We need a bridge-type coordinate measuring machine for machine shops that inspect their own castings and fixtures. They run the machine in a room beside the shop, with fine dust, at 18 to 22 °C, and pay for their own repairs, so worn parts must be changed on site with hand tools in half a day. Plan on 200 a year. I'd like the build cost under €40,000 without the controller.

Measuring travel is 900 mm across, 1,200 mm deep and 600 mm high. Parts weigh up to 1,200 kg and can be 1,000 mm wide and 550 mm tall. Length error should stay within 3 µm plus 1 µm for every 250 mm. It should run at 250 mm/s on every axis and get there within half a second. Customers use hand-indexed touch probes on a 14 mm shank, and some hang up to 4 kg there. Their fixtures bolt down with M12 screws on a 200 mm grid. They also want to steer by joystick from a small console with a stop button. After a stop or a power cut, nothing may drop on the part.

Floor space is 1.8 by 2.8 m under a 3.2 m ceiling, and the floor takes 3 tonnes of empty machine. Our controller cabinet stands beside it and supplies 24 V, at most 6 A per axis; no mains on the machine. Shop air is there at 6 to 8 bar, and you may use 100 l/min. We have turning, milling, grinding and lapping, sheet metal, welding and a paint line, plus a temperature-controlled assembly hall. Outside, we can call on foundries, forges, extruders, moulders, gear cutters, stone suppliers and board assemblers.

**Design reasoning**

**What has to move**

The heaviest load is the part, so I first decide whether it moves. With a fixed bridge and a moving table, 1,200 kg of part alone needs 600 N to reach 250 mm/s in half a second, and a 1,200 mm table travelling 1,200 mm fills 2.4 m before ends and buffers. With a moving bridge I estimate 108 kg in motion: bridge 69, carriage and tower 28, ram 6.6, probe 4. That needs 54 N. The bridge moves and the part stands still.

The table is granite, 1,950 x 1,500 x 250 mm. Its length is the 540 mm bridge shoe, 1,260 mm between buffers, and the stops. As a simple beam over the 1,090 mm between mounts, it sags about 3 µm under 1,200 kg at mid-span; at 200 mm thick it would be twice that. Three mounts carry the empty table, so an uneven floor can be levelled out without twisting it. On those three alone, a 1,200 kg part 250 mm left of the middle of the travel would bring the single left mount to 19.4 kN of its 20 with the carriage braking, and one near the front left corner would tip the table. Two more of the same mounts therefore stand at the left corners, screwed up until they just touch the empty table. With the part in the middle of the travel and no help from these two, the middle left mount carries about 1,620 kg, or 15.9 kN. The welded stand takes this on two 76.2 mm square tubes, one above the other: 15,900 N x 1,090 mm / 4, shared by two, is about 75 MPa in S235. Fifty-four bonded M12 inserts make the grid.

**Guiding it without friction**

Rolling guides would bring friction that reverses with direction, and they wear. Air is already in the room, so all three axes float: 24 pads at 0.45 MPa, with films of 8 to 14 µm set at assembly. Each jet is a 0.2 mm sapphire. Choked, with a discharge coefficient of 0.8, it passes about 1.6 l/min, so 32 jets take 52 l/min.

The depth axis could be driven on both sides or on one. Two drives must be kept in step, so I use one, on a raised granite rail at the right; the outer leg floats on the table on a single pad. The price is yaw. With the carriage far left, the moving mass centres about 0.8 m from the belt, so the 176 N peak drive force gives 141 N m, or 313 N on pads 450 mm apart. The rail's outer flank is therefore undercut by 30 degrees, and two sprung pads press there with 500 N each. That puts 433 N on each side pad, more than yaw can take off, and 250 N on each top pad, so the same springs hold the shoe down.

The beam is 90 x 200 mm, extruded 6061 with two chambers. A solid granite beam of that size weighs about 75 kg against 24. The bridge would then need 28 mm to brake, with 30 mm before the buffer; with aluminium it needs 19 mm. Under the 39 kg of carriage, ram and probe the beam bends about 12 µm, which repeats and can be mapped. Aluminium also grows with temperature, so I measure on glass-ceramic scales, bonded hard at one end only. Nine pads enclose the beam, and eight guide the ram.

The ram is a 63 mm square tube, 999 mm long. A counterweight would put another 10.6 kg on the carriage. I put a 20 mm air cylinder inside the ram instead, its piston hanging from the tower head. Less the 5 mm rod, the area is 295 mm²: 0.22 MPa lifts 65 N, the bare ram, and 0.35 MPa lifts 103 N, the ram with 4 kg.

**One drive, three times**

Linear motors would need nearly 3 m of magnet track, which the cost aim rules out. A 24 V brushed servo motor with a toothed belt does it, and the same drive serves all three axes, so a shop stocks few kinds of spares: only the main belts' lengths and the ram's braked motor differ. The motor gives 0.4 N m; a 6:1 belt reducer and a 24-tooth pulley of 19.1 mm radius turn that into 113 N rated and 176 N peak after belt losses. At 250 mm/s the motor turns at 750 rpm, half its rated speed.

- Depth: 54 N needed for half a second to full speed, 113 N there.
- Width: 39 kg needs 19 N.
- Height: 10.6 kg needs 5 N, and 4 kg of unbalanced probe another 39 N.

Each belt run is tensioned to 200 N, so the pulley pulls its shaft with 400 N, 50.5 mm beyond the front bearing. That is 119 MPa in the 12 mm 42CrMo4 shaft and 1.1 kN on a 6001 bearing. Between belt and slide sits a yoke with two springs of 160 N/mm, which keeps belt ripple off the guideway and gives 0.35 mm at rated force. The scale reads the slide itself, so this doesn't enter the measurement.

The ram's motor has a 1 N m brake: 1 x 6 / 0.0191 is 314 N at the belt, against 104 N of ram and probe if the air fails.

**Making 200 a year**

Shoe, drive leg and carriage body have channels, hollows and bosses that would waste plate, so they are sand-cast in A356 with 1.2 to 1.5 degrees of draft and milled where they mate. Beam, ram and outer leg are extrusions. Beam, ram and pads are ground, hard-anodised and lapped. Flat carriage plates are milled; shafts, screws and the sphere stand are turned. Covers are 1.52 mm sheet, laser-cut and folded, which needs no tools: steel on the fixed housing, 5052 on everything that moves. The console shells are moulded ABS, with their posts and bosses in one piece. Those tools are the hardest to justify at this volume.

I buy the granite, motors, belts, bearings, scales, read heads, probe head, air unit and folded way covers.

**Cables, assembly and repair**

Three trunk cables and one air hose enter through the stand. One trunk ends at the depth drive. Flat woven sleeves carry the rest to the bridge, and one trunk and the air on to the carriage; a hanging loop follows the ram. A small board at each drive gathers its motor, encoder and switches, and the boards on bridge and carriage also take the read heads.

Assembly starts with the stand and granite. The shoe slides on to the rail from the front before the bulkheads close it. Then come the legs, the beam (bolted straight down through its own top), the carriage closed round it, the ram, the tower, drives, cables and covers. Pads are held on their ball screws by an O-ring and pull off by hand once their slide is open or off its guideway. Covers come off with M4 screws, and a hatch in the housing reaches the depth axis's coupling and sprung pads.

**Check against the brief**

- Travel 900 x 1,200 x 600 mm: met between the limit switches.
- Part size: met. There is 1,215 mm between outer leg and housing, and the stylus rises 605 mm above the table.
- Part mass 1,200 kg: met, on five mounts. A steel part of that mass and 550 mm height covers at least 0.28 m², so while it lies within the travel, its centre stays within 335 mm of the middle across and 450 mm along. At 335 mm to the left, with five mounts that give alike, the middle left one takes 28% of the part: 340 kg on top of 1,045, or 13.6 kN of its 20. With its centre at both limits at once to the front right, which is further than it can go, the mount there would carry about 1,860 kg, or 18.2 kN, even without the two added ones. A floor that settles after these are set can twist the granite. How far depends on the mounts' spring rate, and has to be worked out before release.
- Length error: to be tested. The depth scale is over 1 m from the far end of the carriage's travel, where one arc second of yaw shows as 5 µm. The error map must remove that, and it can't remove the table's sag under a heavy part, whose share of the error has to be worked out before release. At 18 or 22 °C a 1,200 mm steel part is 28 µm off its length at 20 °C, against 7.8 µm allowed, so the controller needs a temperature sensor on the part, which isn't in the model yet.
- Speed and half a second: met; 0.24 s on the heaviest axis at rated force.
- Probe 4 kg: met, after the regulator is reset.
- M12 grid and 14 mm shank: met, with inserts 200 mm apart and a 14 mm bore.
- Console: met, with two joysticks and a stop button.
- Nothing drops: met by the brake.
- Space: met at 1.60 x 2.50 m and 2.85 m high.
- Empty mass 3 tonnes: met. The pieces add up to about 2,470 kg, and I specify 2,500, rounded up, because lifting gear is chosen by it. Before release a finished machine must be weighed, to confirm that figure.
- 24 V, 6 A and no mains: met in motion, with 5.6 A peak for each motor and about 0.2 A more for its board and the held brake. Lifting the brake takes 0.3 A, or 6.0 A in all at peak, so the controller must keep the ram's motor below its peak until the brake is off.
- Air 100 l/min: about 62 with the counterbalance's leaks, to be tested.
- Repairs in half a day: to be tested.
- Cost: not costed. Quotes and shop hours must be added up against the €40,000 before release. The common drive, the belts, the aluminium beam and the folded covers serve it.

Weak spots still open: the bridge swings on its belt and springs at about 5 Hz, which the servo must damp; its settling time has to be worked out. In a power cut it needs an estimated 40 mm to stop, so near an end it touches the buffer, whose spring rate must be chosen for that. Beam, ram and the outer pad's track are bare and must be wiped; against the room's fine dust they need wipers, which the model lacks. Only the controller's routine, with no interlock, lifts the ram clear before long bridge moves; the ram must stay free to travel low down while it measures, so the controller needs a zone round the reference sphere that the probe may enter only slowly.

design.py (build123d, millimetres) builds the pieces and their assembly, and ends with product, the parts list, where each made piece names the folder of its shop programs. Its other words: bodies: what moves as one, the first standing still; joins: how the copies of a body hold; joints: a tree, each at 0 in the pose drawn; after: joints that move first; holds_by: the pair that keeps a setting, or hand, or load; stops: copies that meet at the end of a range; couples: gears, screws, belts and cables; cables: drawn only; order: each copy with the way it comes from, and how far; show: about six seconds of the product at work; slings: cloth or cord fast to two bodies; carries: the load of its use; yearly: how many are made in a year; spec: the ratings, loads, sizes and flows of such a product; drives: what moves each axis; tools: tool points with their payload. Part 1 of 5:

FILE: design.py
"""Moving-bridge coordinate measuring machine on air bearings, 900 x 1200 x 600."""

import math
from collections import defaultdict
from contextlib import contextmanager

from build123d import *


X, Y, Z = Vector(1, 0, 0), Vector(0, 1, 0), Vector(0, 0, 1)
CUT = Mode.SUBTRACT
SIDES = (-1, 1)

# ---- Stock and fasteners
SHEET = 1.52  # all covers; most bends have an inner radius of one thickness
PLATE_2, PLATE_3, PLATE_5, PLATE_6, PLATE_10, PLATE_13, PLATE_16, PLATE_19 = 1.9, 3.04, 4.76, 6.35, 9.53, 12.7, 15.88, 19.05
DRAFT, CAST_STOCK, MOULD_DRAFT = 1.5, 2.5, 1
PITCH = {2: 0.4, 3: 0.5, 4: 0.7, 5: 0.8, 6: 1, 8: 1.25, 10: 1.5, 12: 1.75, 16: 2, 20: 2.5}
CLEAR = {3: 3.4, 4: 4.5, 5: 5.5, 6: 6.6, 8: 9, 10: 11, 12: 13.5}
CAP_HEAD = {3: (5.5, 2.5), 4: (7, 3), 5: (8.5, 4), 6: (10, 5), 8: (13, 6), 10: (16, 8), 12: (18, 10)}  # ISO 4762: head, key
BUTTON_HEAD = {3: (5.7, 1.65, 2), 4: (7.6, 2.2, 2.5), 5: (9.5, 2.75, 3), 6: (10.5, 3.3, 4)}  # ISO 7380: head, height, key
CLINCH = {4: (5.4, 7.9), 5: (6.4, 8.7)}  # shank, body
DOWEL, DOWEL_PRESS, DOWEL_SLIP, DOWEL_SLOT = 6, 5.98, 6.02, 8  # the second dowel of a pair stands in a slot
WASHER = {3: (3.2, 7, 0.5), 4: (4.3, 9, 0.8), 12: (13, 24, 2.5)}  # ISO 7089: bore, outside, thickness
RIVET_NUT, RIVET_NUT_HEAD = 6, 1  # M4: its hole, and the height of its head
TIE, TIE_SPAN, TIE_HOLE = (4.8, 1.3), 35, (12.2, 6.2)  # a cable tie's strap and loop, and the oval hole for its foot

# ---- Table
TABLE_Z, TABLE_L, TABLE_T = 850, 1950, 250
TABLE_W = 1500
GRID, GRID_X, GRID_Y, COLUMNS, ROWS = 200, 250, 145, 6, 9
INSERT_D, INSERT_L, INSERT_M, INSERT_KEYS = 20, 30, 12, (-12, -22)
INSERTS = [(GRID_X + GRID * i, GRID_Y + GRID * j) for i in range(COLUMNS) for j in range(ROWS)]
CLAMP_SCREWS = [(1, 6), (1, 7), (3, 5), (3, 6)]  # column and row
TAPE_X, TAPE_Y = (115, 147), 48  # marks off the outer leg's track

# ---- Stand; its pieces have their origin on the floor
STAND_X, STAND_Y, PANEL_Z = (65, 1335), (100, 1750), (50, 592)
PANEL_RETURN, PANEL_LAP, PANEL_FLANGE = 100, 35, 22
LAP_SCREWS, SIDE_SCREWS_Z = [(145, 130), (145, 515)], (130, 515)
FRAME_X, FRAME_Z = (300, 1200), (180, 410)
TUBE, TUBE_WALL, TUBE_R = 76.2, 4.76, 9.5
SUPPORT_Y, PEDESTAL_L, PEDESTAL_PLATE, STUD_M = (430, 1520), 50, 88.9, 20
RAIL_ENDS = (STAND_Y[0] + 2 * SHEET + PLATE_6, STAND_Y[1] - 2 * SHEET - PLATE_6)
CORNERS = [(x, y) for x in FRAME_X for y in SUPPORT_Y]
MOUNTS = [(FRAME_X[0], TABLE_L / 2), *CORNERS[2:], *CORNERS[:2]]  # three carry the empty table, two of them on the guideway's side; the last two just touch it
MOUNT_D, MOUNT_H, FOOT_D, FOOT_H = 150, 55, 100, 42
SOCKETS, SOCKET_D = [(x, 520) for x in (1040, 1100, 1160, 1220)], 20  # console and stops, Z, X, Y
AIR_UNIT, AIR_SCREWS, AIR_HOLE = (650, 470), 70, (900, 520)
GROMMET_Y, GROMMET_Z, GROMMET_D = 1400, 540, 40

# ---- Y guideway and housing; origin on the table top, under the rail's centre, at the front edge
RAIL_X, RAIL_W, RAIL_H = 1435, 100, 160
DOVETAIL_LEAN, DOVETAIL_LIP, DOVETAIL_W = 30, 10, 90  # the rail's outer flank is undercut
HOUSING_X, HOUSING_TOP, TROUGH_Z, TROUGH_X = (-125, 160), 262, -200, 68
SLOT, SLOT_END, LEDGE, LEDGE_Z, SEAM, WALL_BEND = 85, -35, 73, 236, 0.5, 2.5
CAP_LIP = 5.5
CAP = [(-SEAM, HOUSING_TOP), (-180, HOUSING_TOP), (-273, 165), (-273, -128), (-204, TROUGH_Z), (-SEAM, TROUGH_Z)]
BULKHEAD_Y = 5  # outer face, from the table's end
RAIL_Y = BULKHEAD_Y + PLATE_10
RAIL_BOLTS_Z, RAIL_STUDS_Y, RAIL_STUD_SINK, RAIL_STUD_THREAD = (40, 120), (175, 575, 975, 1375, 1775), (30, 80), 32
WALL_SCREWS = [((-107, HOUSING_TOP), Z), ((127, HOUSING_TOP), Z), ((HOUSING_X[0], 40), -X), ((HOUSING_X[1], 40), X), ((HOUSING_X[1], -150), X)]
CAP_BRACKETS = [((HOUSING_X[1] - SHEET, 215), X), ((113, TROUGH_Z + SHEET), -Z)]
CAP_BRACKET_L, CAP_BRACKET_FOOT, CAP_BRACKET_REACH, CAP_BRACKET_PITCH = 70, 20, 30, 22
DECK_L, DECK_SCREWS = 130, [(-50, 217), (50, 217)]
BELLOWS_H, FOLDS = 18, 80
Y_STOP_Z, Y_STOP_SCREWS, Y_SWITCH_X, SWITCH_HOLE = 191, 20, -81.5, (-105, 22)
HATCH, HATCH_Z, HATCH_LAP = (300, 190), 115, 25  # in the outer wall, for the Y coupling and the sprung pads

BRIDGE_Y, RAM_X, RAM_Y, BEAM_Z = 620, 567, 495, 1820
TRAVEL, POSE = {"y": 1200, "x": 900, "z": 600}, {"y": 245, "x": 248, "z": 170}  # between the limit switches; from the lower one
OVERTRAVEL = {"y": 30, "x": 12, "z": 4}  # from a switch to its buffer; from full speed the drives brake in 20, 8 and 3
Y_RANGE, X_RANGE, Z_RANGE = ((-POSE[axis] - OVERTRAVEL[axis], TRAVEL[axis] - POSE[axis] + OVERTRAVEL[axis]) for axis in "yxz")
BUFFER_D, BUFFER_H, BUFFER_M, BUFFER_STUD = 25, 17, 6, 10

# ---- Air bearings
FILM = 0.03  # the pads fly at 0.008 to 0.014
# The faces of the pads, the beam and the ram are ground, hard-anodised and then lapped; the pads' grooves are cut last
Y_PAD, Y_PAD_T, X_PAD, PAD_T, RAM_PAD = 80, 18, 60, 13, 56
PORT_Z, GALLERY = 4.5, 4.2
GROOVE_W, GROOVE_DEPTH = 0.794, 0.015  # they hold a tenth of the film's air, so that it stays damped
JET, JEWEL, JEWEL_SINK, JET_WAY = 0.2, (2.5, 1.5), 0.05, 1.5  # the jewel's bore; its seat; the drilling from the gallery
LAND_X, RELIEF_W, LAND_GROOVE = 17, 14, 20
BALL, SEAT_D, SEAT_DEPTH, SEAT_MOUTH, SEAT_POINT = 8, 8.2, 3.2, 8.8, math.radians(59)
BALL_RISE = BALL / 2 / math.sin(SEAT_POINT) - SEAT_D / 2 / math.tan(SEAT_POINT) - SEAT_DEPTH  # the ball's centre above the pad's back
O_RING, O_RING_GROOVE = (6.5, 1), 1.3  # ISO 3601: bore and cord, squeezed by 15 %
PAD_M, PAD_PITCH, PAD_NECK, PAD_KEY, LOCK_NUT_H = 12, 1, 3, 5, 6
PAD_SCREW_L, LONG_SCREW_L, FOOT_SCREW_L, FOOT_FLATS = 30, 55, 40, (10, 7)  # from the ball's centre
PLUNGER_L, PLUNGER_RING, PLUNGER_STEM, DISC_BORE = 9, 6, (4, 5.5), 4.2
DISC_STACK, DOVETAIL_STACK_L = 4, 3.85
PAD_GAP = 15  # from a guideway to the plate that carries its small pads

# ---- Bridge; origin on the table top, under the rail's centre and the beam's centre
SHOE_L, SHOE_W, SHOE_INSIDE, SHOE_Z, SHOE_ROOF, SHOE_END = 540, 176, (-71, 66), (16, 201), 181, 26
Y_PAD_Y, Y_PAD_Z, HOSE_HOLE, SHOE_DRAFT = 225, 114, 7, 1.2
DOVETAIL_SPOT, DOVETAIL_SPOT_D = 63.5, 28  # the seat of a lock nut, from the undercut flank
Y_HEAD_SEAT, Y_SCALE_Z = (-266, 70), 45  # in the front end of the inner cheek
LEG_W, LEG_Y, LEG_WALL, LEG_FLANGE_Y, LEG_FLANGE_T, LEG_HEAD_T, LEG_THROAT = 100, (-75, 140), 8, (-122, 176), 20, 35, 60
LEG_SCREWS_Y, LEG_SCREWS_X, LEG_SEAT_R, LEG_FILLET = (-105, 162), 30, 7.94, 6
LEG_COVER_X, LEG_COVER_Y, LEG_COVER_Z, LEG_TOP = 64, (-100, 180), 238, 1100
LEG_SEAMS, LEG_LAP = {-1: 110, 1: -10}, 22
LEG_BOSSES = [(side, LEG_SEAMS[side] - 10, z) for side in SIDES for z in (278, 527, 776)]
LEG_NOTCH, LID_NOTCH, LEG_STEP = (-64, 1075), (16, 26), 1083
OUTER_W, OUTER_Y, OUTER_CHAMFER, OUTER_Z = 90, (-75, 190), 35, 10
OUTER_LEG_W, OUTER_LEG_WALL, OUTER_PAD, FOOT_Z = 76, 5, (45, 5), 38
OUTER_LEG_X = OUTER_W - SHEET - OUTER_LEG_W / 2
OUTER_SCREWS_Z, OUTER_NUT_X = (100, 450, 780), 79
BEAM_X, BEAM_H, BEAM_D = (12, 1494), 200, 90
BEAM_WALL, BEAM_RIB, KEY_HOLE = 10, 8, 17.5
BEAM_UNDER = BEAM_Z - BEAM_H / 2 - TABLE_Z
BEAM_BOLTS, BEAM_BOLTS_X, BEAM_DOWELS_X = [(x, y) for x in (-22.5, 22.5) for y in (-25, 25)], 12.5, (-35, 12.5)
TRAY_X, TRAY_Y, TRAY_Z = (60, 1380), (80, 177), (-125, -72)  # y and z from the beam's centre
TRAY_GUARD, GUARDS_X, GUARD_Z, GUARD_SLIT = BEAM_H / 2 - 2, (86.5, 1372), -90, 6
TRAY_SCREWS = [(x, -82) for x in (75, 130, 1310, 1365)]
SADDLE_AT, SADDLE, SADDLE_WAY, SADDLE_SCREWS = (1255, 109), (12, 50, 9), (20, 5.5), 19
X_STOP, X_STOP_Y, X_STOP_SCREWS, STOP_PAD_T = (25.4, 38.1), 20, 9.5, 10
X_SWITCH_Z, X_SCALE_Z, X_HEAD_X, X_HEAD_FEET = 75, -65, -70, [(40, 30), (60, 30)]

# ---- Carriage; origin on the ram's axis, at the height of the beam's centre
TOWER_X, TOWER_Y, TOWER_Z, TOWER_CHAMFER = 124, (-123, 308), (-143, 1030), (40, 38)
TOWER_SEAM, TOWER_LAP, TOWER_NOTCH, APRON_Z = 77, 27, 133, -65
TOWER_SCREW_Y, TOWER_SCREWS_Z = 59, [-94 + 273 * k for k in range(5)]
VENT, VENTS_X, VENTS_Z = (60, 6), range(20, 105, 14), (230, 950)  # in the rear wall, behind the motor and under the lid
BEAM_Y = BRIDGE_Y - RAM_Y
BODY_X, BODY_Y, BODY_Z, BODY_EAR = 115, (46, 65), (-130, 290), 12
CHEEK_X, CHEEK_Y, CHEEK_Z, CHEEK_SEAT, SPOT_DEPTH = (47, 68), -46.5, (-45, 283), 64, 1.6
RAM_PADS_Z, X_PAD_X, X_PAD_Z = (0, 250), 84, 58
X_REAR_PAD_Z = 25  # above the beam's centre, so that their 600 N hold the ram's overhang of 23 N m
TOP_Z, TOP_X, TOP_REAR = BEAM_H / 2 + PAD_GAP, 122, 295
DECK_Z = TOP_Z + PLATE_16
REAR_Y = BEAM_Y + BEAM_D / 2 + PAD_GAP
TOP_SCREWS_X, REAR_SCREWS_X, KEEPER_X, KEEPER_SCREWS_X = (-104, -82, 82, 104), (-105, -78, 78, 105), 40, 25
KEEPER_Z = -TOP_Z - PLATE_13 / 2
X_HEAD_DROP = X_SCALE_Z + TOP_Z + PLATE_13
GATE_W, GATE_H, GATE_SCREWS = 132, 60, [(x, z) for x in (-57.5, 57.5) for z in (-20, 20)]
Z_BUFFER_X, Z_SWITCH_X, Z_STOP_Y, Z_HEAD_Z = 22, -11, 28, 165
POST, POST_WALL, POST_Z, POST_SCREW_X, POST_SCREWS_Z = 38.1, 4.76, (135, 1020), 98, (160, 265)
POST_X = TOWER_X - 2 * SHEET
TOWER_HEAD, TOWER_HEAD_SCREWS = (220, 101.6, 50.8), (22, 40)
X_BUFFER, X_BUFFER_Y, X_BUFFER_SCREWS = (30, 58, 28), 119, 18
X_BUFFER_Z = BEAM_H / 2 + 1
MANIFOLD, MANIFOLD_SCREWS, MANIFOLD_PORTS = (130, 20, 16), 57.5, (-36, -18, 0, 18, 36)
MANIFOLD_Z = {"y": 120, "x": 175, "z": 100}
REGULATOR_Z, REGULATOR_SCREWS, CABLE_HOLE = 450, 30, (95, 275)

# ---- Ram; origin on its axis, at the lower end of the guideway
RAM, RAM_Z = 63, 1292
RAM_L = round(BEAM_Z + RAM_PADS_Z[1] + GATE_H / 2 + BUFFER_H - Z_RANGE[0] - RAM_Z)  # its head meets the lower buffer
RAM_BORE, RAM_SEAT, RAM_SPIGOT, RAM_SCREW = 49.5, (51, 22), 20, 9  # each end of the bore is cut to size for its spigot
SCALE_W, SCALE_T, SCALE_GROOVE, SCALE_START, SCALE_OVER = 10, 2, (11.113, 2.5), 98, 30
NOSE_L, NOSE_W, NOSE_TAPER, NOSE_TIP, NOSE_R, SHANK, KNOB_Z, KNOB_D = 109, 61, 24, 50, 1.5, 14, 13, 21
SHANK_NOTCH = (8, 1.5)
RAM_HEAD_Y, RAM_HEAD_H, RAM_HEAD_STEP, RAM_HEAD_FLANGE, PROBE_HOLE = (-62, 49), 50, -10, 12, (-17, -17)
BORE, CYLINDER_D, CYLINDER_L, ROD_D = 20, 25.4, 660, 5
GLAND_M, GLAND_THREAD, GLAND_COLLAR, GLAND_SPIGOT = 16, 14, 6, 12
PISTON_Z, PISTON_L, PISTON_THREAD, HANGER_R, HANGER_SINK = 755, 14, 7, 8, 14
TOWER_HEAD_Z = RAM_Z + RAM_L + RAM_HEAD_H + Z_RANGE[1] + BUFFER_H - BEAM_Z
HANGER_Z = TOWER_HEAD_Z + PLATE_10 + HANGER_R * math.sqrt(2) - HANGER_SINK / 2
ROD_L = round(BEAM_Z + HANGER_Z + 3 - (RAM_Z + PISTON_Z + PISTON_L - PISTON_THREAD))
PROBE_D, PROBE_PIVOT, PROBE_MOUNT, MODULE_D, MODULE_L, STYLUS_L = 48, -48, 38, 13.2, 20, 52

# ---- Drives, the same on all three axes; origin on the reducer's shaft, in the bracket's face
MAIN_PITCH, MAIN_TEETH, BELT_W, BELT_BACK, BELT_LAND, BELT_TOOTH = 5, 24, 10, 0.9, 0.6, 1.2  # AT5
FINE_PITCH, PINION_TEETH, WHEEL_TEETH, REDUCER_TEETH, REDUCER_W = 2, 20, 120, 140, 15  # GT2
MAIN_R, PINION_R, WHEEL_R = (n * p / (2 * math.pi) for n, p in ((MAIN_TEETH, MAIN_PITCH), (PINION_TEETH, FINE_PITCH), (WHEEL_TEETH, FINE_PITCH)))
REDUCER_LEAN = 0.5  # of the belt's runs, in radians: settles where the belt has its length
for _ in range(20):
    CENTRES = (REDUCER_TEETH * FINE_PITCH - WHEEL_R * (math.pi + 2 * REDUCER_LEAN) - PINION_R * (math.pi - 2 * REDUCER_LEAN)) / (2 * math.cos(REDUCER_LEAN))
    REDUCER_LEAN = math.asin((WHEEL_R - PINION_R) / CENTRES)
MOTOR_ANGLE, MOTOR_D, MOTOR_L, ENCODER_L, BRAKE_L, MOTOR_PILOT, MOTOR_PCD, MOTOR_SHAFT = 34, 54, 105, 18, 30, 25, 40, 8
MOTOR = Rot(0, 0, MOTOR_ANGLE) * Pos(CENTRES, 0, -PLATE_10)
MOTOR_SLIDE = (-2.5, 1)  # toward the wheel, to fit the belt, and away, to tension it
DRIVE_H, DRIVE_ANGLE, DRIVE_X, DRIVE_SCREWS = 65, (127, 76.2), (-32, 78), [(-24, -24), (-24, -64), (12, -64)]
REDUCER_Z, BELT_Z, SHAFT_D, SHAFT_SEAT, SHAFT_END, SHAFT_FLAT, SHAFT_CENTRE = 13.5, 39, 12, 12.008, 46, 9, 3
CUP_D, CUP_FLANGE, CUP_FLANGE_T, CUP_PCD, CUP_PILOT, CUP_LIP, BEARING_GAP, END_PLAY = 33, 52, 6, 43, 2, 25, 20, 0.2
CUP_Z, CUP_SEAT, RING_SEAT, SHAFT_COLLAR = CUP_PILOT - PLATE_10, 27.99 / 2, 25.99 / 2, 15
IDLER_OFFSET, ECCENTRIC, IDLER_ANGLE, IDLER_W, IDLER_SCREWS = 25, 2.5, (88.9, 50.8), 50, [(-15, -34), (15, -34)]
IDLER_R = MAIN_R - BELT_LAND - BELT_TOOTH - 0.05
COUPLING_L, COUPLING_H, COUPLING_W, PIN_Y, TONGUE, BUSH_D, BUSH_SEAT = 80, 25, 32, 15, 16, 10, 9.98
TEE_REACH, TEE_FOOT, TEE_Y, TEE_SCREWS, TEE_SCREWS_Y = 41, (44, 6), (7, 31), 17, 25.5
CLAMP, CLAMP_SCREWS_AT, CLAMP_TEETH, CLAMP_GROOVE, CLAMP_SQUEEZE = (40, 6), [(x, z) for x in (-15, 15) for z in (-12, 12)], 7, (13.8, 3.7), 0.15
SPRING_D, SPRING_WIRE, SPRING_COILS, SPRING_FREE = 15, 3, 3, 26.8  # 160 N/mm each, and 180 N as fitted
SPRING_L = (COUPLING_L - 2 * PLATE_6 - TONGUE) / 2
TEE_R = MAIN_R + BELT_BACK + TEE_SCREWS_Y  # from a belt's centre line to its coupling's screws
Y_BELT = (SHOE_W / 2 + TEE_REACH, 125)  # x and z over the rail's foot
X_DRIVE_X, Z_BELT_X = 1417, -20
SPANS = {"y": TABLE_L - 2 * BULKHEAD_Y + 2 * DRIVE_H - ECCENTRIC, "x": 1370, "z": 790}
Z_CLAMP = 300  # above the reducer's shaft
BELT_STRAIN = 0.0014  # 200 N in each run, so that neither goes slack under the drive's peak
MOTOR_TORQUE, MOTOR_PEAK, BELT_LOSS, SPEED = 0.4, 0.62, 0.95, 250  # N m, N m at the amplifier's limit, efficiency, mm/s
HEAD_T, HEAD_SCREWS, HEAD_FOOT, HEAD_FOOT_SCREWS, HEAD_SETTING = 12, 14, 16, [-10, 10], 2
SWITCH, SWITCH_SCREWS, SENSOR_GRIP = (40, 26, 12), 14, 9
Y_SWITCHES = [BRIDGE_Y + end + s * (SHOE_L / 2 - OVERTRAVEL["y"]) for end, s in zip(Y_RANGE, SIDES)]  # the shoe's cheek passes over them
X_SWITCHES = [RAM_X + end + s * (BODY_X - OVERTRAVEL["x"]) for end, s in zip(X_RANGE, SIDES)]  # the rear plate passes them
CARRIER, CARRIER_WALL = (46, 14), 1.5
CARRIER_R, CARRIER_FIXED = {"y": 55, "x": 45}, {"y": 1190, "x": 830}
Y_CARRIER, X_CARRIER, CARRIER_END, CARRIER_TIE = (115, 100), (35, 148), 5, 15  # where each moving end hangs; from there to the sleeve's end, and to the tie
CARRIER_MOVING = {"y": BRIDGE_Y + Y_CARRIER[1] + CARRIER_END, "x": RAM_X + X_CARRIER[0] + CARRIER_END}
CARRIER_SPARE = 50  # of the upper run, at the near buffer; the bend rolls half as far as the slide goes
CARRIER_BEND = {axis: CARRIER_MOVING[axis] + near / 2 - CARRIER_SPARE for axis, (near, _) in (("y", Y_RANGE), ("x", X_RANGE))}
BOARD, BOARD_T, BOARD_SCREWS, STANDOFF, PLUG_H = (90, 54), 1.6, [(x, y) for x in (-41, 41) for y in (-23, 23)], 8, 7
PLUGS = {"trunk": (-10, 20), "power": (27, 19), "motor": (27, 2), "brake": (30, -9), "encoder": (24, -21), "head 1": (3, -21), "head 2": (-22, -21), "limit 1": (-35, -8), "limit 2": (-35, 6), "probe": (-20, 6)}

# ---- Reference sphere and module rack
SPHERE_INSERT, SPHERE_ANGLE, SPHERE_OFFSET, SPHERE_BASE = (2, 6), 150, 30.5, (116, 25)
SPHERE_POST_D, SPHERE_POST_L, SPHERE_NECK, SPHERE_KNUCKLE_Z, SPHERE_STEM_D, SPHERE_D, SPHERE_Z = 48, 93, 34, 124, 17, 30, 246
SPHERE_POST_TOP = SPHERE_KNUCKLE_Z + 22
RACK_INSERT, RACK_H, RACK_X, RACK_L, RACK_T, RACK_PITCH, RACK_PORT_X = (5, 6), 120, (-40, 20), 200, 22, 30, -32

# ---- Console; origin in the middle of its sloping deck
CONSOLE, CONSOLE_SLOPE, CONSOLE_FEET = (1020, 143.5, 68.5), 7, 7
DECK, DECK_RIM, DECK_WALL, TUB, TUB_Y = (328, 165), 20, 3, (306, 146), 3.5
KEY_PANEL, KEY_PANEL_T, KEY_WINDOW, KEY_MAT_T, KEY_D, KEY_PITCH = (186, 152), 1.21, (181, 148), 3, 11, 15
KEYS = [
    *[(-81, -66 + KEY_PITCH * k) for k in (0, 2, 3, 4, 5)],
    *[(x, y) for x in (-74, -14) for y in (34, 59)],
    *[(-59 + KEY_PITCH * i, -66 + KEY_PITCH * j) for i in range(5) for j in range(2)],
    *[(22, -36 + KEY_PITCH * j) for j in range(4)],
    *[(37 + KEY_PITCH * i, -66 + KEY_PITCH * j) for i in range(4) for j in range(5) if j or i > 1],
    *[(52 + KEY_PITCH * i, 18 + KEY_PITCH * j) for i in range(3) for j in range(2)],
]
WIDE_KEY, DISPLAY_AT, DISPLAY, STOP_AT, KNOB_AT = (44.5, -66), (-30, -13), (72, 42), (19, 47), (-45, 45)
JOYSTICKS, JOYSTICK, JOYSTICK_SCREWS, LOCK_BUTTONS, SIDE_BUTTON = [(-128, 34), (128, 34)], (46, 34), 19.5, [(-127, -5), (127, -5)], (-158, 33, 22)
KEY_BOARD, KEY_BOARD_SCREWS = (204, 152), [(x, y) for x in (-96, 96) for y in (-62, 0, 62)]
KEY_BOARD_HOLE = 3.6  # M3 to ISO 273, coarse, for the shrinkage of the moulded top
KEY_WEB, KEY_SWITCH_H, KEY_PLAY = 0.6, 1.5, 0.5
KEY_BOARD_Z = -KEY_PANEL_T - KEY_MAT_T - BOARD_T
KEY_BOARD_POSTS = [(-66, -42), (-21, -58), (20, -55), (59, -43), (59, 4), (-66, 20), (-5, 20)]
KEY_PLUGS = {"lead": (70, 62), "left": (-86, 44), "right": (86, 48), "stop": (45, 62), "knob": (-45, 67), "side": (-86, 22), "left lock": (-88, -22), "right lock": (88, -22)}
TUB_SCREWS, TUB_FEET = [(x, y) for x in (-140, 140) for y in (-62, 58)], [(x, y) for x in (-120, 120) for y in (-58, 65)]
BASE_PLATE, BASE_WINDOW_AT, BASE_WINDOW = (250, 132), (94, -11.5), (32, 83)
SIDE_RECESS_AT, SIDE_RECESS, SIDE_RECESS_DEPTH = (21, 16), (38, 20), 0.8
LEAD_SLOT, LEAD_SLOT_SIZE, SIDE_SEAT, TUB_LIP = (90, -20), (54, 12), 6.2, 2
LEAD_D, CLIP_AT, CLIP_T, CLIP_SCREW = 6, (90, 14, -49), 1.2, 11
THERMOMETER, WORKPIECE, WORKPIECE_H = (1258, 612), (1185, 405), 55


def seat(at, out=Z, x=None):
    """A place at a point, with its z axis along out."""
    return Location(Plane(origin=at, x_dir=x, z_dir=out))


# ---- The frames that the pieces stand in
GUIDE = Pos(RAIL_X, 0, TABLE_Z)
BRIDGE = Pos(RAIL_X, BRIDGE_Y, TABLE_Z)
OUTER = Pos(0, BRIDGE_Y, TABLE_Z)
BEAM = Pos(0, BRIDGE_Y, BEAM_Z)
CARRIAGE = Pos(RAM_X, RAM_Y, BEAM_Z)
QUILL = Pos(RAM_X, RAM_Y, RAM_Z)
PROBE = QUILL * Pos(0, 0, -NOSE_L)
TUB_AT = Pos(CONSOLE[0], CONSOLE[1], TABLE_Z + CONSOLE_FEET)
DECK_ON_TUB = Pos(0, 0, CONSOLE[2] - CONSOLE_FEET) * Rot(CONSOLE_SLOPE, 0, 0)
DECK_AT, FLOOR = TUB_AT * DECK_ON_TUB, DECK_ON_TUB.inverse()
HATCH_AT = seat((HOUSING_X[1], TABLE_L / 2, HATCH_Z), X, Y)
ENDS = [(BULKHEAD_Y, -Y), (TABLE_L - BULKHEAD_Y, Y)]  # the bulkheads' outer faces
X_BELT_Z = TOP_Z - TEE_REACH
Z_BELT_Y = RAM_HEAD_Y[1] + TEE_REACH
DRIVES = {  # each in the frame of the piece that carries it
    "y": seat((Y_BELT[0] - BELT_Z, ENDS[1][0] + DRIVE_H, Y_BELT[1]), X, -Z),
    "x": seat((X_DRIVE_X, BEAM_D / 2 + DRIVE_H, X_BELT_Z - BELT_Z), Z, X),
    "z": seat((Z_BELT_X, Z_BELT_Y + BELT_Z, DECK_Z + DRIVE_H), -Y, X),
}
IDLERS = {  # at the screw of the eccentric
    "y": seat((Y_BELT[0] - IDLER_OFFSET, ENDS[0][0] - DRIVE_H + ECCENTRIC, Y_BELT[1] + ECCENTRIC), X, Z),
    "x": seat((X_DRIVE_X - SPANS["x"], BEAM_D / 2 + DRIVE_H - ECCENTRIC, X_BELT_Z - IDLER_OFFSET), Z, X),
    "z": seat((Z_BELT_X + ECCENTRIC, BODY_Y[1], DECK_Z + DRIVE_H + SPANS["z"]), Y, X),
}
BOARDS = {"y": seat((-65, ENDS[1][0], 70), Y, -X), "x": seat((1440, BEAM_D / 2, -70), Y, -X), "z": seat((-55, 240, DECK_Z), Z, X)}
HEAD_X = RAM / 2 - SCALE_GROOVE[1] + SCALE_T + 1 + HEAD_T
HEADS = {  # where each read head's bracket stands
    "y": seat((-RAIL_W / 2 - SCALE_T - 1 - HEAD_T, Y_HEAD_SEAT[0] - CHEEK_Y, Y_SCALE_Z), X, -Z),
    "x": seat((X_HEAD_X, REAR_Y, X_SCALE_Z), -Y, X),
    "z": seat((-HEAD_X, 0, Z_HEAD_Z), X, -Z),
}
HEAD_TURNED = Pos(0, -HEAD_SCREWS, 0) * Rot(0, 0, 90)  # the Y head lies lengthwise on its bracket
Y_HEAD = HEADS["y"] * HEAD_TURNED
DOVETAIL = Pos(RAIL_W / 2, 0, RAIL_H - DOVETAIL_LIP) * Rot(0, 90 + DOVETAIL_LEAN, 0)  # x runs down the undercut flank
Y_TOP_PADS = [seat((0, s * Y_PAD_Y, RAIL_H + FILM), Z, -X) for s in SIDES]
Y_SIDE_PADS = [seat((-RAIL_W / 2 - FILM, s * Y_PAD_Y, Y_PAD_Z), -X, Z) for s in SIDES]
# Each pad under the dovetail presses with 500 N: 433 N on a side pad and 250 N on a top pad, where the drive's peak takes off 310 and 260 N
Y_SPRUNG_PADS = [DOVETAIL * Pos(DOVETAIL_W / 2, s * Y_PAD_Y, FILM) * Rot(0, 0, -90 * s) for s in SIDES]
FOOT_PAD = seat((*OUTER_PAD, FILM), Z, Y)
X_FRONT_PADS = [seat((s * X_PAD_X, BEAM_Y - BEAM_D / 2 - FILM, t * X_PAD_Z), -Y, X * -s) for s in SIDES for t in SIDES]
X_REAR_PADS = [seat((s * X_PAD_X, BEAM_Y + BEAM_D / 2 + FILM, X_REAR_PAD_Z), Y, X * -s) for s in SIDES]
X_TOP_PADS = [seat((s * X_PAD_X, BEAM_Y, BEAM_H / 2 + FILM), Z, (-s, -1, 0)) for s in SIDES]
X_UNDER_PAD = seat((0, BEAM_Y, -BEAM_H / 2 - FILM), -Z, X)
RAM_PADS = {face: [seat(out * (RAM / 2 + FILM) + Z * z, out, Z.cross(out)) for z in RAM_PADS_Z] for face, out in (("front", -Y), ("right", X), ("rear", Y), ("left", -X))}
# Five rigid points guide the ram: the upper rear pad stands on two screws, which stop its twist, and every other pad rocks on one
RAM_REAR_SEATS = [RAM_PADS["rear"][0], *[RAM_PADS["rear"][1] * Pos(s * LAND_X, 0, 0) for s in SIDES]]


# ---------------------------------------------------------------- Features


def block(x, y, z, mode=Mode.ADD):
    """A box between three pairs of limits."""
    with Locations(tuple(sum(limits) / 2 for limits in (x, y, z))):
        Box(*(abs(b - a) for a, b in (x, y, z)), mode=mode)


def about(half, centre=0):
    return centre - half, centre + half


def rod(spots, way, d, length, mode=Mode.ADD):
    """A cylinder from each spot along way."""
    with Locations(*[seat(spot, way) for spot in spots]):
        Cylinder(d / 2, length, align=(Align.CENTER, Align.CENTER, Align.MIN), mode=mode)


def cone(spots, out, d, angle=90):
    """A conical seat, d across, in a face that looks along out."""
    with Locations(*[seat(spot, -out) for spot in spots]):
        Cone(d / 2, 0, d / 2 / math.tan(math.radians(angle / 2)), align=(Align.CENTER, Align.CENTER, Align.MIN), mode=CUT)


def drill(spots, out, d, depth, blind=False):
    """Holes into a face that looks along out; a blind one ends in the drill's point."""
    rod(spots, -out, d, depth, CUT)
    if blind:
        cone([Vector(spot) - out * depth for spot in spots], out, d, 118)


def tap(spots, out, m, depth):
    """Blind tapped holes, drilled three pitches deeper than their thread."""
    drill(spots, out, m, depth)
    drill(spots, out, round(m - PITCH[m], 1), depth + 3 * PITCH[m], blind=True)


def spots(place, points):
    """Points that are given in a place's own coordinates."""
    return [(place * Pos(*point)).position for point in points]


def ring_of(d, count, start, z=0):
    return [(d / 2 * math.cos(a := math.radians(start + 360 * k / count)), d / 2 * math.sin(a), z) for k in range(count)]


def spin(*outline, mode=Mode.ADD):
    """A solid of revolution about z, from its outline as radius and height."""
    with BuildSketch(Plane.XZ) as section:
        Polygon(*outline, align=None)
    revolve(section.sketch, Axis.Z, mode=mode)


def prism(plane, outline, limits, radius=0, mode=Mode.ADD):
    """An outline, extruded between two heights over a plane."""
    with BuildSketch(plane.offset(limits[0])) as section:
        Polygon(*outline, align=None)
        if radius:
            fillet(section.vertices(), radius)
    extrude(section.sketch, limits[1] - limits[0], dir=plane.z_dir, mode=mode)


def fold(plane, line, limits, t=SHEET, radius=None):
    """Sheet whose one face follows the line, with the metal on its left, between two heights over a plane."""
    line = [Vector(point) for point in line]
    ways = [(b - a).normalized() for a, b in zip(line, line[1:])]
    lefts = [Z.cross(way) for way in ways]
    other = [point + (a + b) * (t / (1 + a.dot(b))) for point, a, b in zip(line, lefts[:1] + lefts, lefts + lefts[-1:])]
    turns, r = [a.cross(b).Z > 0 for a, b in zip(ways, ways[1:])], radius or t
    with BuildSketch(plane.offset(limits[0])) as section:
        with BuildLine():
            FilletPolyline(*line, radius=[r + t if left else r for left in turns])
            FilletPolyline(*other, radius=[r if left else r + t for left in turns])
            Line(line[0], other[0])
            Line(line[-1], other[-1])
        make_face()
    extrude(section.sketch, limits[1] - limits[0], dir=plane.z_dir)


def hexagon(af, limits, mode=Mode.ADD):
    with BuildSketch(Plane.XY.offset(limits[0])) as section:
        RegularPolygon(af / 2, 6, major_radius=False)
    extrude(section.sketch, limits[1] - limits[0], mode=mode)


def pad_holes(pads, start, depth):
    """Tapped holes, M12 x 1, for the screws of these pads, beginning so far from the guideway."""
    for pad in pads:
        rod(spots(pad, [(0, 0, start)]), pad.z_axis.direction, PAD_M, depth, CUT)


def dowel_seats(first, second, out, depth):
    """A hole that locates, and a slot that only clocks, in a face that looks along out."""
    drill([first], out, DOWEL_SLIP, depth)
    with BuildSketch(Plane(origin=second, x_dir=Vector(second) - first, z_dir=out)) as slot:
        SlotOverall(DOWEL_SLOT, DOWEL_SLIP)
    extrude(slot.sketch, -depth, mode=CUT)


def drive_feet(axis):
    return spots(DRIVES[axis], [(x, -DRIVE_H, z) for x, z in DRIVE_SCREWS])


def idler_feet(axis):
    return spots(IDLERS[axis], [(x, ECCENTRIC - DRIVE_H, z) for x, z in IDLER_SCREWS])


def tie_hole(place, t):
    """An oval hole through sheet, for a tie round cables that run along the place's y."""
    with BuildSketch(Plane(place)) as hole:
        SlotOverall(*TIE_HOLE)
    extrude(hole.sketch, t, both=True, mode=CUT)


def insert_at(column, row):
    return GRID_X + GRID * column, GRID_Y + GRID * row, TABLE_Z


# ---------------------------------------------------------------- Stand


def stand_tube(length, vent=True):
    with BuildPart() as tube:
        with BuildSketch():
            RectangleRounded(TUBE, TUBE, TUBE_R)
            RectangleRounded(TUBE - 2 * TUBE_WALL, TUBE - 2 * TUBE_WALL, TUBE_R - TUBE_WALL, mode=CUT)
        extrude(amount=length)
        if vent:  # lets the air out while it is welded shut
            drill([(TUBE / 2, 0, length / 2)], X, 5.5, TUBE_WALL)
    return tube.part


def make_stand_rail():
    return stand_tube(RAIL_ENDS[1] - RAIL_ENDS[0], vent=False)


def make_stand_cross_rail():
    return stand_tube(FRAME_X[1] - FRAME_X[0] - TUBE)


def make_stand_post():
    return stand_tube(FRAME_Z[1] - FRAME_Z[0] - TUBE)


def make_pedestal():
    return stand_tube(PEDESTAL_L, vent=False)


def make_pedestal_plate():
    with BuildPart() as plate:
        block(about(PEDESTAL_PLATE / 2), about(PEDESTAL_PLATE / 2), (0, PLATE_19))
        drill([(0, 0, PLATE_19)], Z, STUD_M, PLATE_19)
    return plate.part


def make_rail_cap():
    with BuildPart() as cap:
        with BuildSketch():
            RectangleRounded(TUBE, TUBE, TUBE_R)
        extrude(amount=PLATE_6)
        drill([(0, 0, PLATE_6)], Z, 5, PLATE_6)
    return cap.part


def end_panel(rear):
    """Origin on the floor, in the panel's outer face; the rear one is the front one's mirror image, with the services."""
    edge, way = STAND_X[1] - SHEET, -1 if rear else 1
    line = [(STAND_X[0] + PANEL_RETURN - PANEL_LAP, 0), (edge, 0), (edge, way * PANEL_FLANGE)]
    with BuildPart() as panel:
        fold(Plane.XY, line[::way], PANEL_Z)
        out = Y * -way
        drill([(x, 0, z) for x in FRAME_X for z in FRAME_Z], out, CLEAR[5], SHEET)
        drill([(x, 0, z) for x, z in LAP_SCREWS], out, CLINCH[5][0], SHEET)
        drill([(edge, way * PANEL_FLANGE * 0.6, z) for z in SIDE_SCREWS_Z], X, CLINCH[5][0], SHEET)
        if rear:
            drill([(x, 0, z) for x, z in SOCKETS], out, SOCKET_D + 0.3, SHEET)
            drill([(AIR_UNIT[0] + s * AIR_SCREWS, 0, AIR_UNIT[1]) for s in SIDES], out, CLINCH[5][0], SHEET)
            drill([(AIR_HOLE[0], 0, AIR_HOLE[1])], out, GROMMET_D, SHEET)
    return panel.part


def make_front_panel():
    return end_panel(rear=False)


def make_rear_panel():
    return end_panel(rear=True)


def make_left_panel():
    """Wraps round both corners and laps over the end panels."""
    x, (front, rear) = STAND_X[0], STAND_Y
    with BuildPart() as panel:
        fold(Plane.XY, [(x + PANEL_RETURN, rear), (x, rear), (x, front), (x + PANEL_RETURN, front)], PANEL_Z)
        for y, out in zip(STAND_Y, (-Y, Y)):
            drill([(u, y, z) for u, z in LAP_SCREWS], out, CLEAR[5], SHEET)
    return panel.part


def right_panel_screws():
    return [(STAND_X[1], y + way * (SHEET + PANEL_FLANGE * 0.6), z) for y, way in zip(STAND_Y, (1, -1)) for z in SIDE_SCREWS_Z]


def make_right_panel():
    x, (low, high) = STAND_X[1], PANEL_Z
    with BuildPart() as panel:
        fold(Plane.XZ, [(x - PANEL_FLANGE, low), (x, low), (x, high), (x - PANEL_FLANGE, high)], (SHEET - STAND_Y[1], -STAND_Y[0] - SHEET))
        for y in STAND_Y:  # the flanges stop short of the end panels
            for z in PANEL_Z:
                block((x - 2 * PANEL_FLANGE, x), about(PANEL_FLANGE + 6, y), about(4 * SHEET, z), CUT)
        drill(right_panel_screws(), X, CLEAR[5], SHEET)
        drill([(x, GROMMET_Y, GROMMET_Z)], X, GROMMET_D, SHEET)
    return panel.part


def make_levelling_foot():
    with BuildPart() as foot:
        spin((0, 0), (FOOT_D / 2, 0), (FOOT_D / 2, 8), (20, 24), (STUD_M / 2, 28), (STUD_M / 2, FOOT_H + 75), (0, FOOT_H + 75))
        hexagon(30, (FOOT_H - 12, FOOT_H))
    return foot.part


def make_table_mount():
    """Elastomer between two steel cups, on a levelling stud; origin under the table."""
    r = MOUNT_D / 2
    with BuildPart() as mount:
        spin((0, 0), (r, 0), (r, -8), (r - 6, -10), (r - 6, 10 - MOUNT_H), (r, 8 - MOUNT_H), (r, -MOUNT_H), (0, -MOUNT_H))
        rod([(0, 0, -MOUNT_H)], -Z, STUD_M, 70)
        hexagon(30, (-MOUNT_H - 6, -MOUNT_H))
    return mount.part


# ---------------------------------------------------------------- Table and Y housing


# The threads in the table and the rail are steel inserts that their supplier bonds in
TABLE_THREADS = [(RAIL_X + Y_SWITCH_X, y + s * SWITCH_SCREWS, TABLE_Z) for y in Y_SWITCHES for s in SIDES]
RAIL_STUDS = [(RAIL_X, y, TABLE_Z - TABLE_T) for y in RAIL_STUDS_Y]


def make_table():
    """Lapped granite, drilled by its supplier; origin on the floor, under the front left corner."""
    with BuildPart() as table:
        block((0, TABLE_W), (0, TABLE_L), (TABLE_Z - TABLE_T, TABLE_Z))
        chamfer(table.edges(), 2)
        drill([(x, y, TABLE_Z) for x, y in INSERTS], Z, INSERT_D + 0.2, INSERT_L + 0.1)
        drill(TABLE_THREADS, Z, 3, 8)
        drill(RAIL_STUDS, -Z, CLEAR[12], TABLE_T)
        drill(RAIL_STUDS, -Z, *RAIL_STUD_SINK)
    return table.part


def make_table_insert():
    """Bonded just under the lapped face; M12 to ISO 965."""
    r = INSERT_D / 2
    with BuildPart() as insert:
        spin((0, 0), (r - 0.5, 0), (r, -0.5), (r, 0.5 - INSERT_L), (r - 0.5, -INSERT_L), (0, -INSERT_L))
        for z in INSERT_KEYS:  # keys for the resin
            spin((r - 1, z), (r, z), (r, z + 3), (r - 1, z + 3), mode=CUT)
        drill([(0, 0, 0)], Z, INSERT_M, INSERT_L)
    return insert.part


def make_y_rail():
    """Bolted from under the table, so that its three running faces are unbroken."""
    with BuildPart() as rail:
        block(about(RAIL_W / 2), (RAIL_Y, TABLE_L - RAIL_Y), (0, RAIL_H))
        chamfer(rail.edges().filter_by(Axis.Y), 2)
        with Locations(DOVETAIL):
            Box(DOVETAIL_W, TABLE_L, RAIL_W, align=(Align.MIN,) * 3, mode=CUT)
        for y, out in ((RAIL_Y, -Y), (TABLE_L - RAIL_Y, Y)):
            drill([(0, y, z) for z in RAIL_BOLTS_Z], out, 10, 25)
        drill([(0, y, 0) for y in RAIL_STUDS_Y], -Z, 12, RAIL_STUD_THREAD)
    return rail.part


def make_tape():
    with BuildPart() as tape:
        block(TAPE_X, (TAPE_Y, TABLE_L - 2), (0, 0.2))
    return tape.part


def cap_bracket_places(end):
    y, out = ENDS[end]
    return [seat((x, y, z), wall.cross(out), wall) for (x, z), wall in CAP_BRACKETS]


def bulkhead(end):
    """Closes the housing at one end of the rail; origin in its outer face, on the table top."""
    face, out = ENDS[end]
    left, right, top, low = HOUSING_X[0] + SHEET, HOUSING_X[1] - SHEET, HOUSING_TOP - SHEET, TROUGH_Z + SHEET
    outline = [(left, 0), (TROUGH_X, 0), (TROUGH_X, low), (right, low), (right, top), (SLOT + 3, top), (SLOT + 3, LEDGE_Z - 4), (-SLOT - 3, LEDGE_Z - 4), (-SLOT - 3, top), (left, top)]
    depth = sorted((0, out.Y * PLATE_10))
    here = lambda points: [Vector(point) - Y * face for point in points]
    with BuildPart() as plate:
        prism(Plane.XZ, outline, depth, radius=WALL_BEND)
        with BuildSketch(Plane.XZ):
            with Locations(Y_BELT):
                RectangleRounded(22, 60, 5)
            with Locations((CAP_BRACKETS[1][0][0], -135)):  # for cables
                RectangleRounded(45, 40, 10)
        extrude(amount=PLATE_10, both=True, mode=CUT)
        drill([(0, 0, z) for z in RAIL_BOLTS_Z], out, CLEAR[10], PLATE_10)
        drill([(s * Y_STOP_SCREWS, 0, Y_STOP_Z) for s in SIDES], out, CLEAR[8], PLATE_10)
        drill([(x, 0, z) for x, z in DECK_SCREWS], out, 5, PLATE_10)
        for place in cap_bracket_places(end):
            drill(here(spots(place, [(-CAP_BRACKET_FOOT, 0, s * CAP_BRACKET_PITCH) for s in SIDES])), out, 5, PLATE_10)
        drill(here(drive_feet("y") if end else idler_feet("y")), out, 6, PLATE_10)
        if end:
            drill(here(spots(BOARDS["y"], BOARD_SCREWS)), out, 3, PLATE_10)
            drill([(SWITCH_HOLE[0], 0, SWITCH_HOLE[1])], out, 14, PLATE_10)
        for (x, z), way in WALL_SCREWS:
            tap([Vector(x, 0, z) - out * (PLATE_10 / 2) - way * SHEET], way, 4, 8)
    return plate.part


def make_front_bulkhead():
    return bulkhead(0)


def make_rear_bulkhead():
    return bulkhead(1)


def wall_screws(side):
    return [((x, y - out.Y * PLATE_10 / 2, z), way) for y, out in ENDS for (x, z), way in WALL_SCREWS if x * side > 0]


HATCH_SCREWS = [(s * (HATCH[0] + HATCH_LAP) / 2, t * (HATCH[1] + HATCH_LAP) / 2, 0) for s in SIDES for t in SIDES]
TROUGH_TIE = Pos(Y_CARRIER[0], CARRIER_FIXED["y"] + CARRIER_TIE, TROUGH_Z)


def housing_wall(line, side):
    """The lip along the slot ends in a ledge on which the folded covers slide."""
    with BuildPart() as wall:
        fold(Plane.XZ, line, (SEAM - TABLE_L, -SEAM), radius=WALL_BEND)
        for spot, way in wall_screws(side):
            drill([spot], way, CLEAR[4], SHEET)
        if side > 0:
            drill([(CAP_BRACKETS[1][0][0], GROMMET_Y, TROUGH_Z)], -Z, GROMMET_D, SHEET)
            tie_hole(TROUGH_TIE, SHEET)
            with BuildSketch(Plane(HATCH_AT)):
                RectangleRounded(*HATCH, 10)
            extrude(amount=-SHEET, mode=CUT)
            drill(spots(HATCH_AT, HATCH_SCREWS), X, RIVET_NUT, SHEET)
    return wall.part


def make_hatch():
    with BuildPart() as hatch:
        with BuildSketch():
            RectangleRounded(*(size + 2 * HATCH_LAP for size in HATCH), 8)
        extrude(amount=SHEET)
        drill(HATCH_SCREWS, -Z, CLEAR[4], SHEET)
    return hatch.part


def make_inner_wall():
    return housing_wall([(-LEDGE, LEDGE_Z), (-SLOT, LEDGE_Z), (-SLOT, HOUSING_TOP), (HOUSING_X[0], HOUSING_TOP), (HOUSING_X[0], 1)], -1)


def make_outer_wall():
    return housing_wall([(TROUGH_X, TROUGH_Z), (HOUSING_X[1], TROUGH_Z), (HOUSING_X[1], HOUSING_TOP), (SLOT, HOUSING_TOP), (SLOT, LEDGE_Z), (LEDGE, LEDGE_Z)], 1)


def cap_screws(end, k):
    return spots(cap_bracket_places(end)[k], [(SHEET, CAP_BRACKET_REACH, s * CAP_BRACKET_PITCH) for s in SIDES])


def make_front_cap():
    with BuildPart() as cap:
        fold(Plane.YZ, CAP, (HOUSING_X[0] + SHEET, HOUSING_X[1] - SHEET))
        with BuildSketch(Plane.XY.offset(HOUSING_TOP)):
            with Locations((0, SLOT_END + SLOT)):
                SlotCenterToCenter(2 * SLOT, 2 * SLOT, rotation=90)
        extrude(amount=-SHEET, mode=CUT)
        drill(cap_screws(0, 1), -Z, CLEAR[4], SHEET)
    return cap.part


def make_rear_cap():
    with BuildPart() as cap:
        add(mirror(make_front_cap(), Plane.XZ, mode=Mode.PRIVATE))
    return cap.part

def make_cap_lip():
    """A rolled strip that carries the walls' lips on round the end of the slot."""
    with BuildPart() as lip:
        with BuildSketch(Plane.XY.offset(HOUSING_TOP - SHEET)):
            with Locations((0, SLOT_END + SLOT)):
                SlotCenterToCenter(2 * SLOT, 2 * (SLOT + SHEET), rotation=90)
                SlotCenterToCenter(2 * SLOT, 2 * SLOT, rotation=90, mode=CUT)
        extrude(amount=-CAP_LIP)
        block(about(2 * SLOT), (-SEAM, 4 * SLOT), (0, HOUSING_TOP), CUT)
    return lip.part


def cap_side(holes):
    with BuildPart() as side:
        with BuildSketch() as outline:
            Polygon(*CAP, align=None)
            fillet(outline.vertices().sort_by(Axis.X)[:4], 2 * SHEET)
        extrude(amount=SHEET, dir=Z)
        if holes:
            drill([(spot.Y, spot.Z, SHEET) for spot in cap_screws(0, 0)], Z, CLEAR[4], SHEET)
    return side.part


def make_inner_cap_side():
    return cap_side(holes=False)


def make_outer_cap_side():
    return cap_side(holes=True)


def make_cap_bracket():
    with BuildPart() as bracket:
        fold(Plane.XY, [(-CAP_BRACKET_FOOT - 12, 0), (0, 0), (0, CAP_BRACKET_REACH + 12)], about(CAP_BRACKET_L / 2), PLATE_5)
        drill([(-CAP_BRACKET_FOOT, 0, s * CAP_BRACKET_PITCH) for s in SIDES], -Y, CLEAR[5], PLATE_5)
        drill([(0, CAP_BRACKET_REACH, s * CAP_BRACKET_PITCH) for s in SIDES], X, 4, PLATE_5)
    return bracket.part


def make_bellows_deck():
    """Carries the folded cover's fixed end inside the cap; origin in the bulkhead's outer face."""
    with BuildPart() as deck:
        fold(Plane.YZ, [(0, DECK_SCREWS[0][1] - 12), (0, LEDGE_Z), (-DECK_L, LEDGE_Z), (-DECK_L, LEDGE_Z + BELLOWS_H)], about(LEDGE - 3))
        drill([(x, 0, z) for x, z in DECK_SCREWS], Y, CLEAR[5], SHEET)
    return deck.part


def bellows(length):
    """Pleated fabric between two end strips of hook-and-loop tape."""
    low, step = LEG_COVER_Z - LEDGE_Z, (length - 4) / (2 * FOLDS)
    crest = [(2 + step * k, low + 1.5 if k % 2 else BELLOWS_H) for k in range(2 * FOLDS + 1)]
    outline = [(0, low), (0, BELLOWS_H), *crest, (length, BELLOWS_H), (length, low), (length - 2, low), *[(y, z - 1.5) for y, z in crest[::-1]], (2, low)]
    with BuildPart() as cover:
        prism(Plane.YZ, outline, about(SLOT - 1))
    return cover.part


def make_front_bellows():
    return bellows(BRIDGE_Y + LEG_COVER_Y[0] - BULKHEAD_Y + DECK_L)


def make_rear_bellows():
    return bellows(TABLE_L - BULKHEAD_Y + DECK_L - BRIDGE_Y - LEG_COVER_Y[1])


Y_STOP_L = BRIDGE_Y + Y_RANGE[0] - SHOE_L / 2 - BUFFER_H - RAIL_Y


def make_y_stop():
    """Stands on a bulkhead and carries the buffer, which the bridge meets at speed only if its limit switch fails."""
    with BuildPart() as stop:
        block(about(38.1), about(12.7), (0, Y_STOP_L))
        tap([(s * Y_STOP_SCREWS, 0, 0) for s in SIDES], -Z, 8, 18)
        tap([(0, 0, Y_STOP_L)], Z, BUFFER_M, BUFFER_STUD + 2)
    return stop.part


# ---------------------------------------------------------------- Air bearings


def jet_seats(places):
    """A seat for each jewel, whose face lies just under the grooves' floor."""
    drill(places, -Z, JEWEL[0], JEWEL_SINK + JEWEL[1])
    drill(places, -Z, JET_WAY, PORT_Z)


def ball_seats(places):
    """The ball bears in the drill's point, and its O-ring grips the wall, so that the pad stays on its screw."""
    drill(places, Z, SEAT_D, SEAT_DEPTH, blind=True)
    cone(places, Z, SEAT_MOUTH)


def round_pad(d, t):
    """Air comes in at the M5 port, leaves by the jewel, and spreads through a cross and a ring of shallow grooves."""
    r = d / 2
    with BuildPart() as pad:
        spin((0, 0), (r - 0.5, 0), (r, 0.5), (r, t - 0.5), (r - 0.5, t), (0, t))
        ball_seats([(0, 0, t)])
        drill([(r, 0, PORT_Z)], X, GALLERY, r + 3, blind=True)
        drill([(r, 0, PORT_Z)], X, 5, 6)
        jet_seats([(0, 0, 0)])
        with BuildSketch():
            Circle((d * 2 / 3 + GROOVE_W) / 2)
            Circle((d * 2 / 3 - GROOVE_W) / 2, mode=CUT)
            Rectangle(d * 2 / 3, GROOVE_W)
            Rectangle(GROOVE_W, d * 2 / 3)
        extrude(amount=GROOVE_DEPTH, mode=CUT)
    return pad.part


def make_y_pad():
    return round_pad(Y_PAD, Y_PAD_T)


def make_x_pad():
    return round_pad(X_PAD, PAD_T)


def make_ram_pad():
    """Two lands, so that it can straddle the scale; it sits on the middle seat, or on the outer two."""
    half = RAM_PAD / 2
    with BuildPart() as pad:
        with BuildSketch():
            RectangleRounded(RAM_PAD, RAM_PAD, 3)
        extrude(amount=PAD_T)
        block(about(RELIEF_W / 2), about(half), (0, 1), CUT)
        ball_seats([(k * LAND_X, 0, PAD_T) for k in (-1, 0, 1)])
        drill([(half, 0, PORT_Z)], X, GALLERY, half + LAND_X + 3, blind=True)
        drill([(half, 0, PORT_Z)], X, 5, 6)
        jet_seats([(s * LAND_X, 0, 0) for s in SIDES])
        with BuildSketch():
            with Locations(*[(s * LAND_X, 0) for s in SIDES]):
                SlotCenterToCenter(2 * LAND_GROOVE, GROOVE_W, rotation=90)
        extrude(amount=GROOVE_DEPTH, mode=CUT)
    return pad.part


def key_socket(top):
    hexagon(PAD_KEY, (top - 5, top), CUT)
    drill([(0, 0, top)], Z, PAD_KEY, 7, blind=True)


def ball_end(length, rings):
    """A ball on a plain shank, with a groove for an O-ring at each height."""
    Sphere(BALL / 2, arc_size2=0, align=None)
    rod([(0, 0, 0)], Z, BALL, length)
    for z in rings:
        low, high = about(O_RING_GROOVE / 2, z)
        spin((O_RING[0] / 2, low), (BALL, low), (BALL, high), (O_RING[0] / 2, high), mode=CUT)


def pad_thread(length):
    r = PAD_M / 2
    spin((0, PAD_NECK), (r - 0.7, PAD_NECK), (r, PAD_NECK + 0.7), (r, length - 0.7), (r - 0.7, length), (0, length))


def make_ball_screw():
    """M12 x 1; origin at the centre of its ball end."""
    with BuildPart() as screw:
        ball_end(PAD_NECK, [0])
        pad_thread(PAD_SCREW_L)
        key_socket(PAD_SCREW_L)
    return screw.part


def make_foot_screw():
    """Sets the height of the outer leg, by a spanner from the side; origin at the centre of its ball end."""
    across, height = FOOT_FLATS
    with BuildPart() as screw:
        ball_end(PAD_NECK, [0])
        pad_thread(FOOT_SCREW_L)
        for s in SIDES:
            block(about(PAD_M), (s * across / 2, s * PAD_M), (PAD_NECK, PAD_NECK + height), CUT)
    return screw.part


def make_plunger():
    """Carries the disc springs on its stem; one O-ring holds the pad on it, and one holds it in its screw. Origin at the ball's centre."""
    r, end = PLUNGER_STEM[0] / 2, PLUNGER_L + PLUNGER_STEM[1]
    with BuildPart() as plunger:
        ball_end(PLUNGER_L, [0, PLUNGER_RING])
        spin((0, PLUNGER_L), (r, PLUNGER_L), (r, end - 0.5), (r - 0.5, end), (0, end))
    return plunger.part


def make_preload_screw(length=PAD_SCREW_L):
    """M12 x 1, bored for a plunger and its disc springs; origin at the ball's centre."""
    mouth, depth = [(0, 0, PAD_NECK)], PLUNGER_L + DISC_STACK - PAD_NECK
    with BuildPart() as screw:
        pad_thread(length)
        drill(mouth, -Z, SEAT_D, depth)
        drill(mouth, -Z, DISC_BORE, depth + 3, blind=True)
        cone(mouth, -Z, SEAT_MOUTH)
        key_socket(length)
    return screw.part


def make_long_preload_screw():
    return make_preload_screw(LONG_SCREW_L)


def make_elbow():
    """M5 swivel elbow with a barb for 4 mm tube along x."""
    with BuildPart() as elbow:
        rod([(0, 0, 0)], -Z, 5, 4)
        rod([(0, 0, 0)], Z, 7, 9)
        rod([(0, 0, 5)], X, 3.2, 9)
        drill([(0, 0, -4)], -Z, 2, 10)
        drill([(9, 0, 5)], X, 1.8, 9)
    return elbow.part


def make_manifold():
    """Push-in distributor: five outlets on each long side, and a feed at each end."""
    length, width, height = MANIFOLD
    with BuildPart() as manifold:
        block(about(length / 2), about(width / 2), (0, height))
        rod([(x, -width / 2 - 3, height / 2) for x in MANIFOLD_PORTS], Y, 9, width + 6)
        drill([(x, width / 2 + 3, height / 2) for x in MANIFOLD_PORTS], Y, 4, width + 6)
        for s in SIDES:
            drill([(s * length / 2, 0, height / 2)], X * s, 6, 4)
        drill([(s * MANIFOLD_SCREWS, 0, height) for s in SIDES], Z, CLEAR[4], height)
    return manifold.part


def make_blanking_plug():
    with BuildPart() as plug:
        spin((0, -12), (1.6, -12), (2, -11.5), (2, 0), (3, 0), (3, 10), (0, 10))
    return plug.part


def make_air_unit():
    """Shut-off valve, two filters, regulator with gauge and pressure switch on one bracket, which lies on z = 0."""
    with BuildPart() as unit:
        block(about(110), about(20), (0, 3))
        block(about(115), (-62, -18), (3, 47))
        block(about(50), (-20, 0), (3, 20))
        rod([(x, -62, 25) for x in (32, -18)], -Y, 38, 95)  # filter bowls
        rod([(-75, -62, 25)], -Y, 32, 55)  # the regulator's knob
        rod([(-75, -40, 47)], Z, 42, 20)  # gauge
        rod([(88, -18, 25)], Y, 26, 28)  # valve
        block((-112, -84), (-18, 30), (10, 40))  # pressure switch
        rod([(-131, -40, 25)], X, 16, 262)  # push-in ports
        drill([(s * AIR_SCREWS, 0, 3) for s in SIDES], Z, CLEAR[5], 3)
    return unit.part


def make_regulator():
    """Precision regulator of the counterbalance, with its gauge."""
    with BuildPart() as regulator:
        block(about(10), about(REGULATOR_SCREWS + 7), (0, 3))
        block(about(15), about(20), (3, 33))
        rod([(0, 0, 33)], Z, 26, 36)
        rod([(15, 0, 20)], X, 26, 14)
        drill([(0, s * REGULATOR_SCREWS, 3) for s in SIDES], Z, CLEAR[4], 3)
    return regulator.part
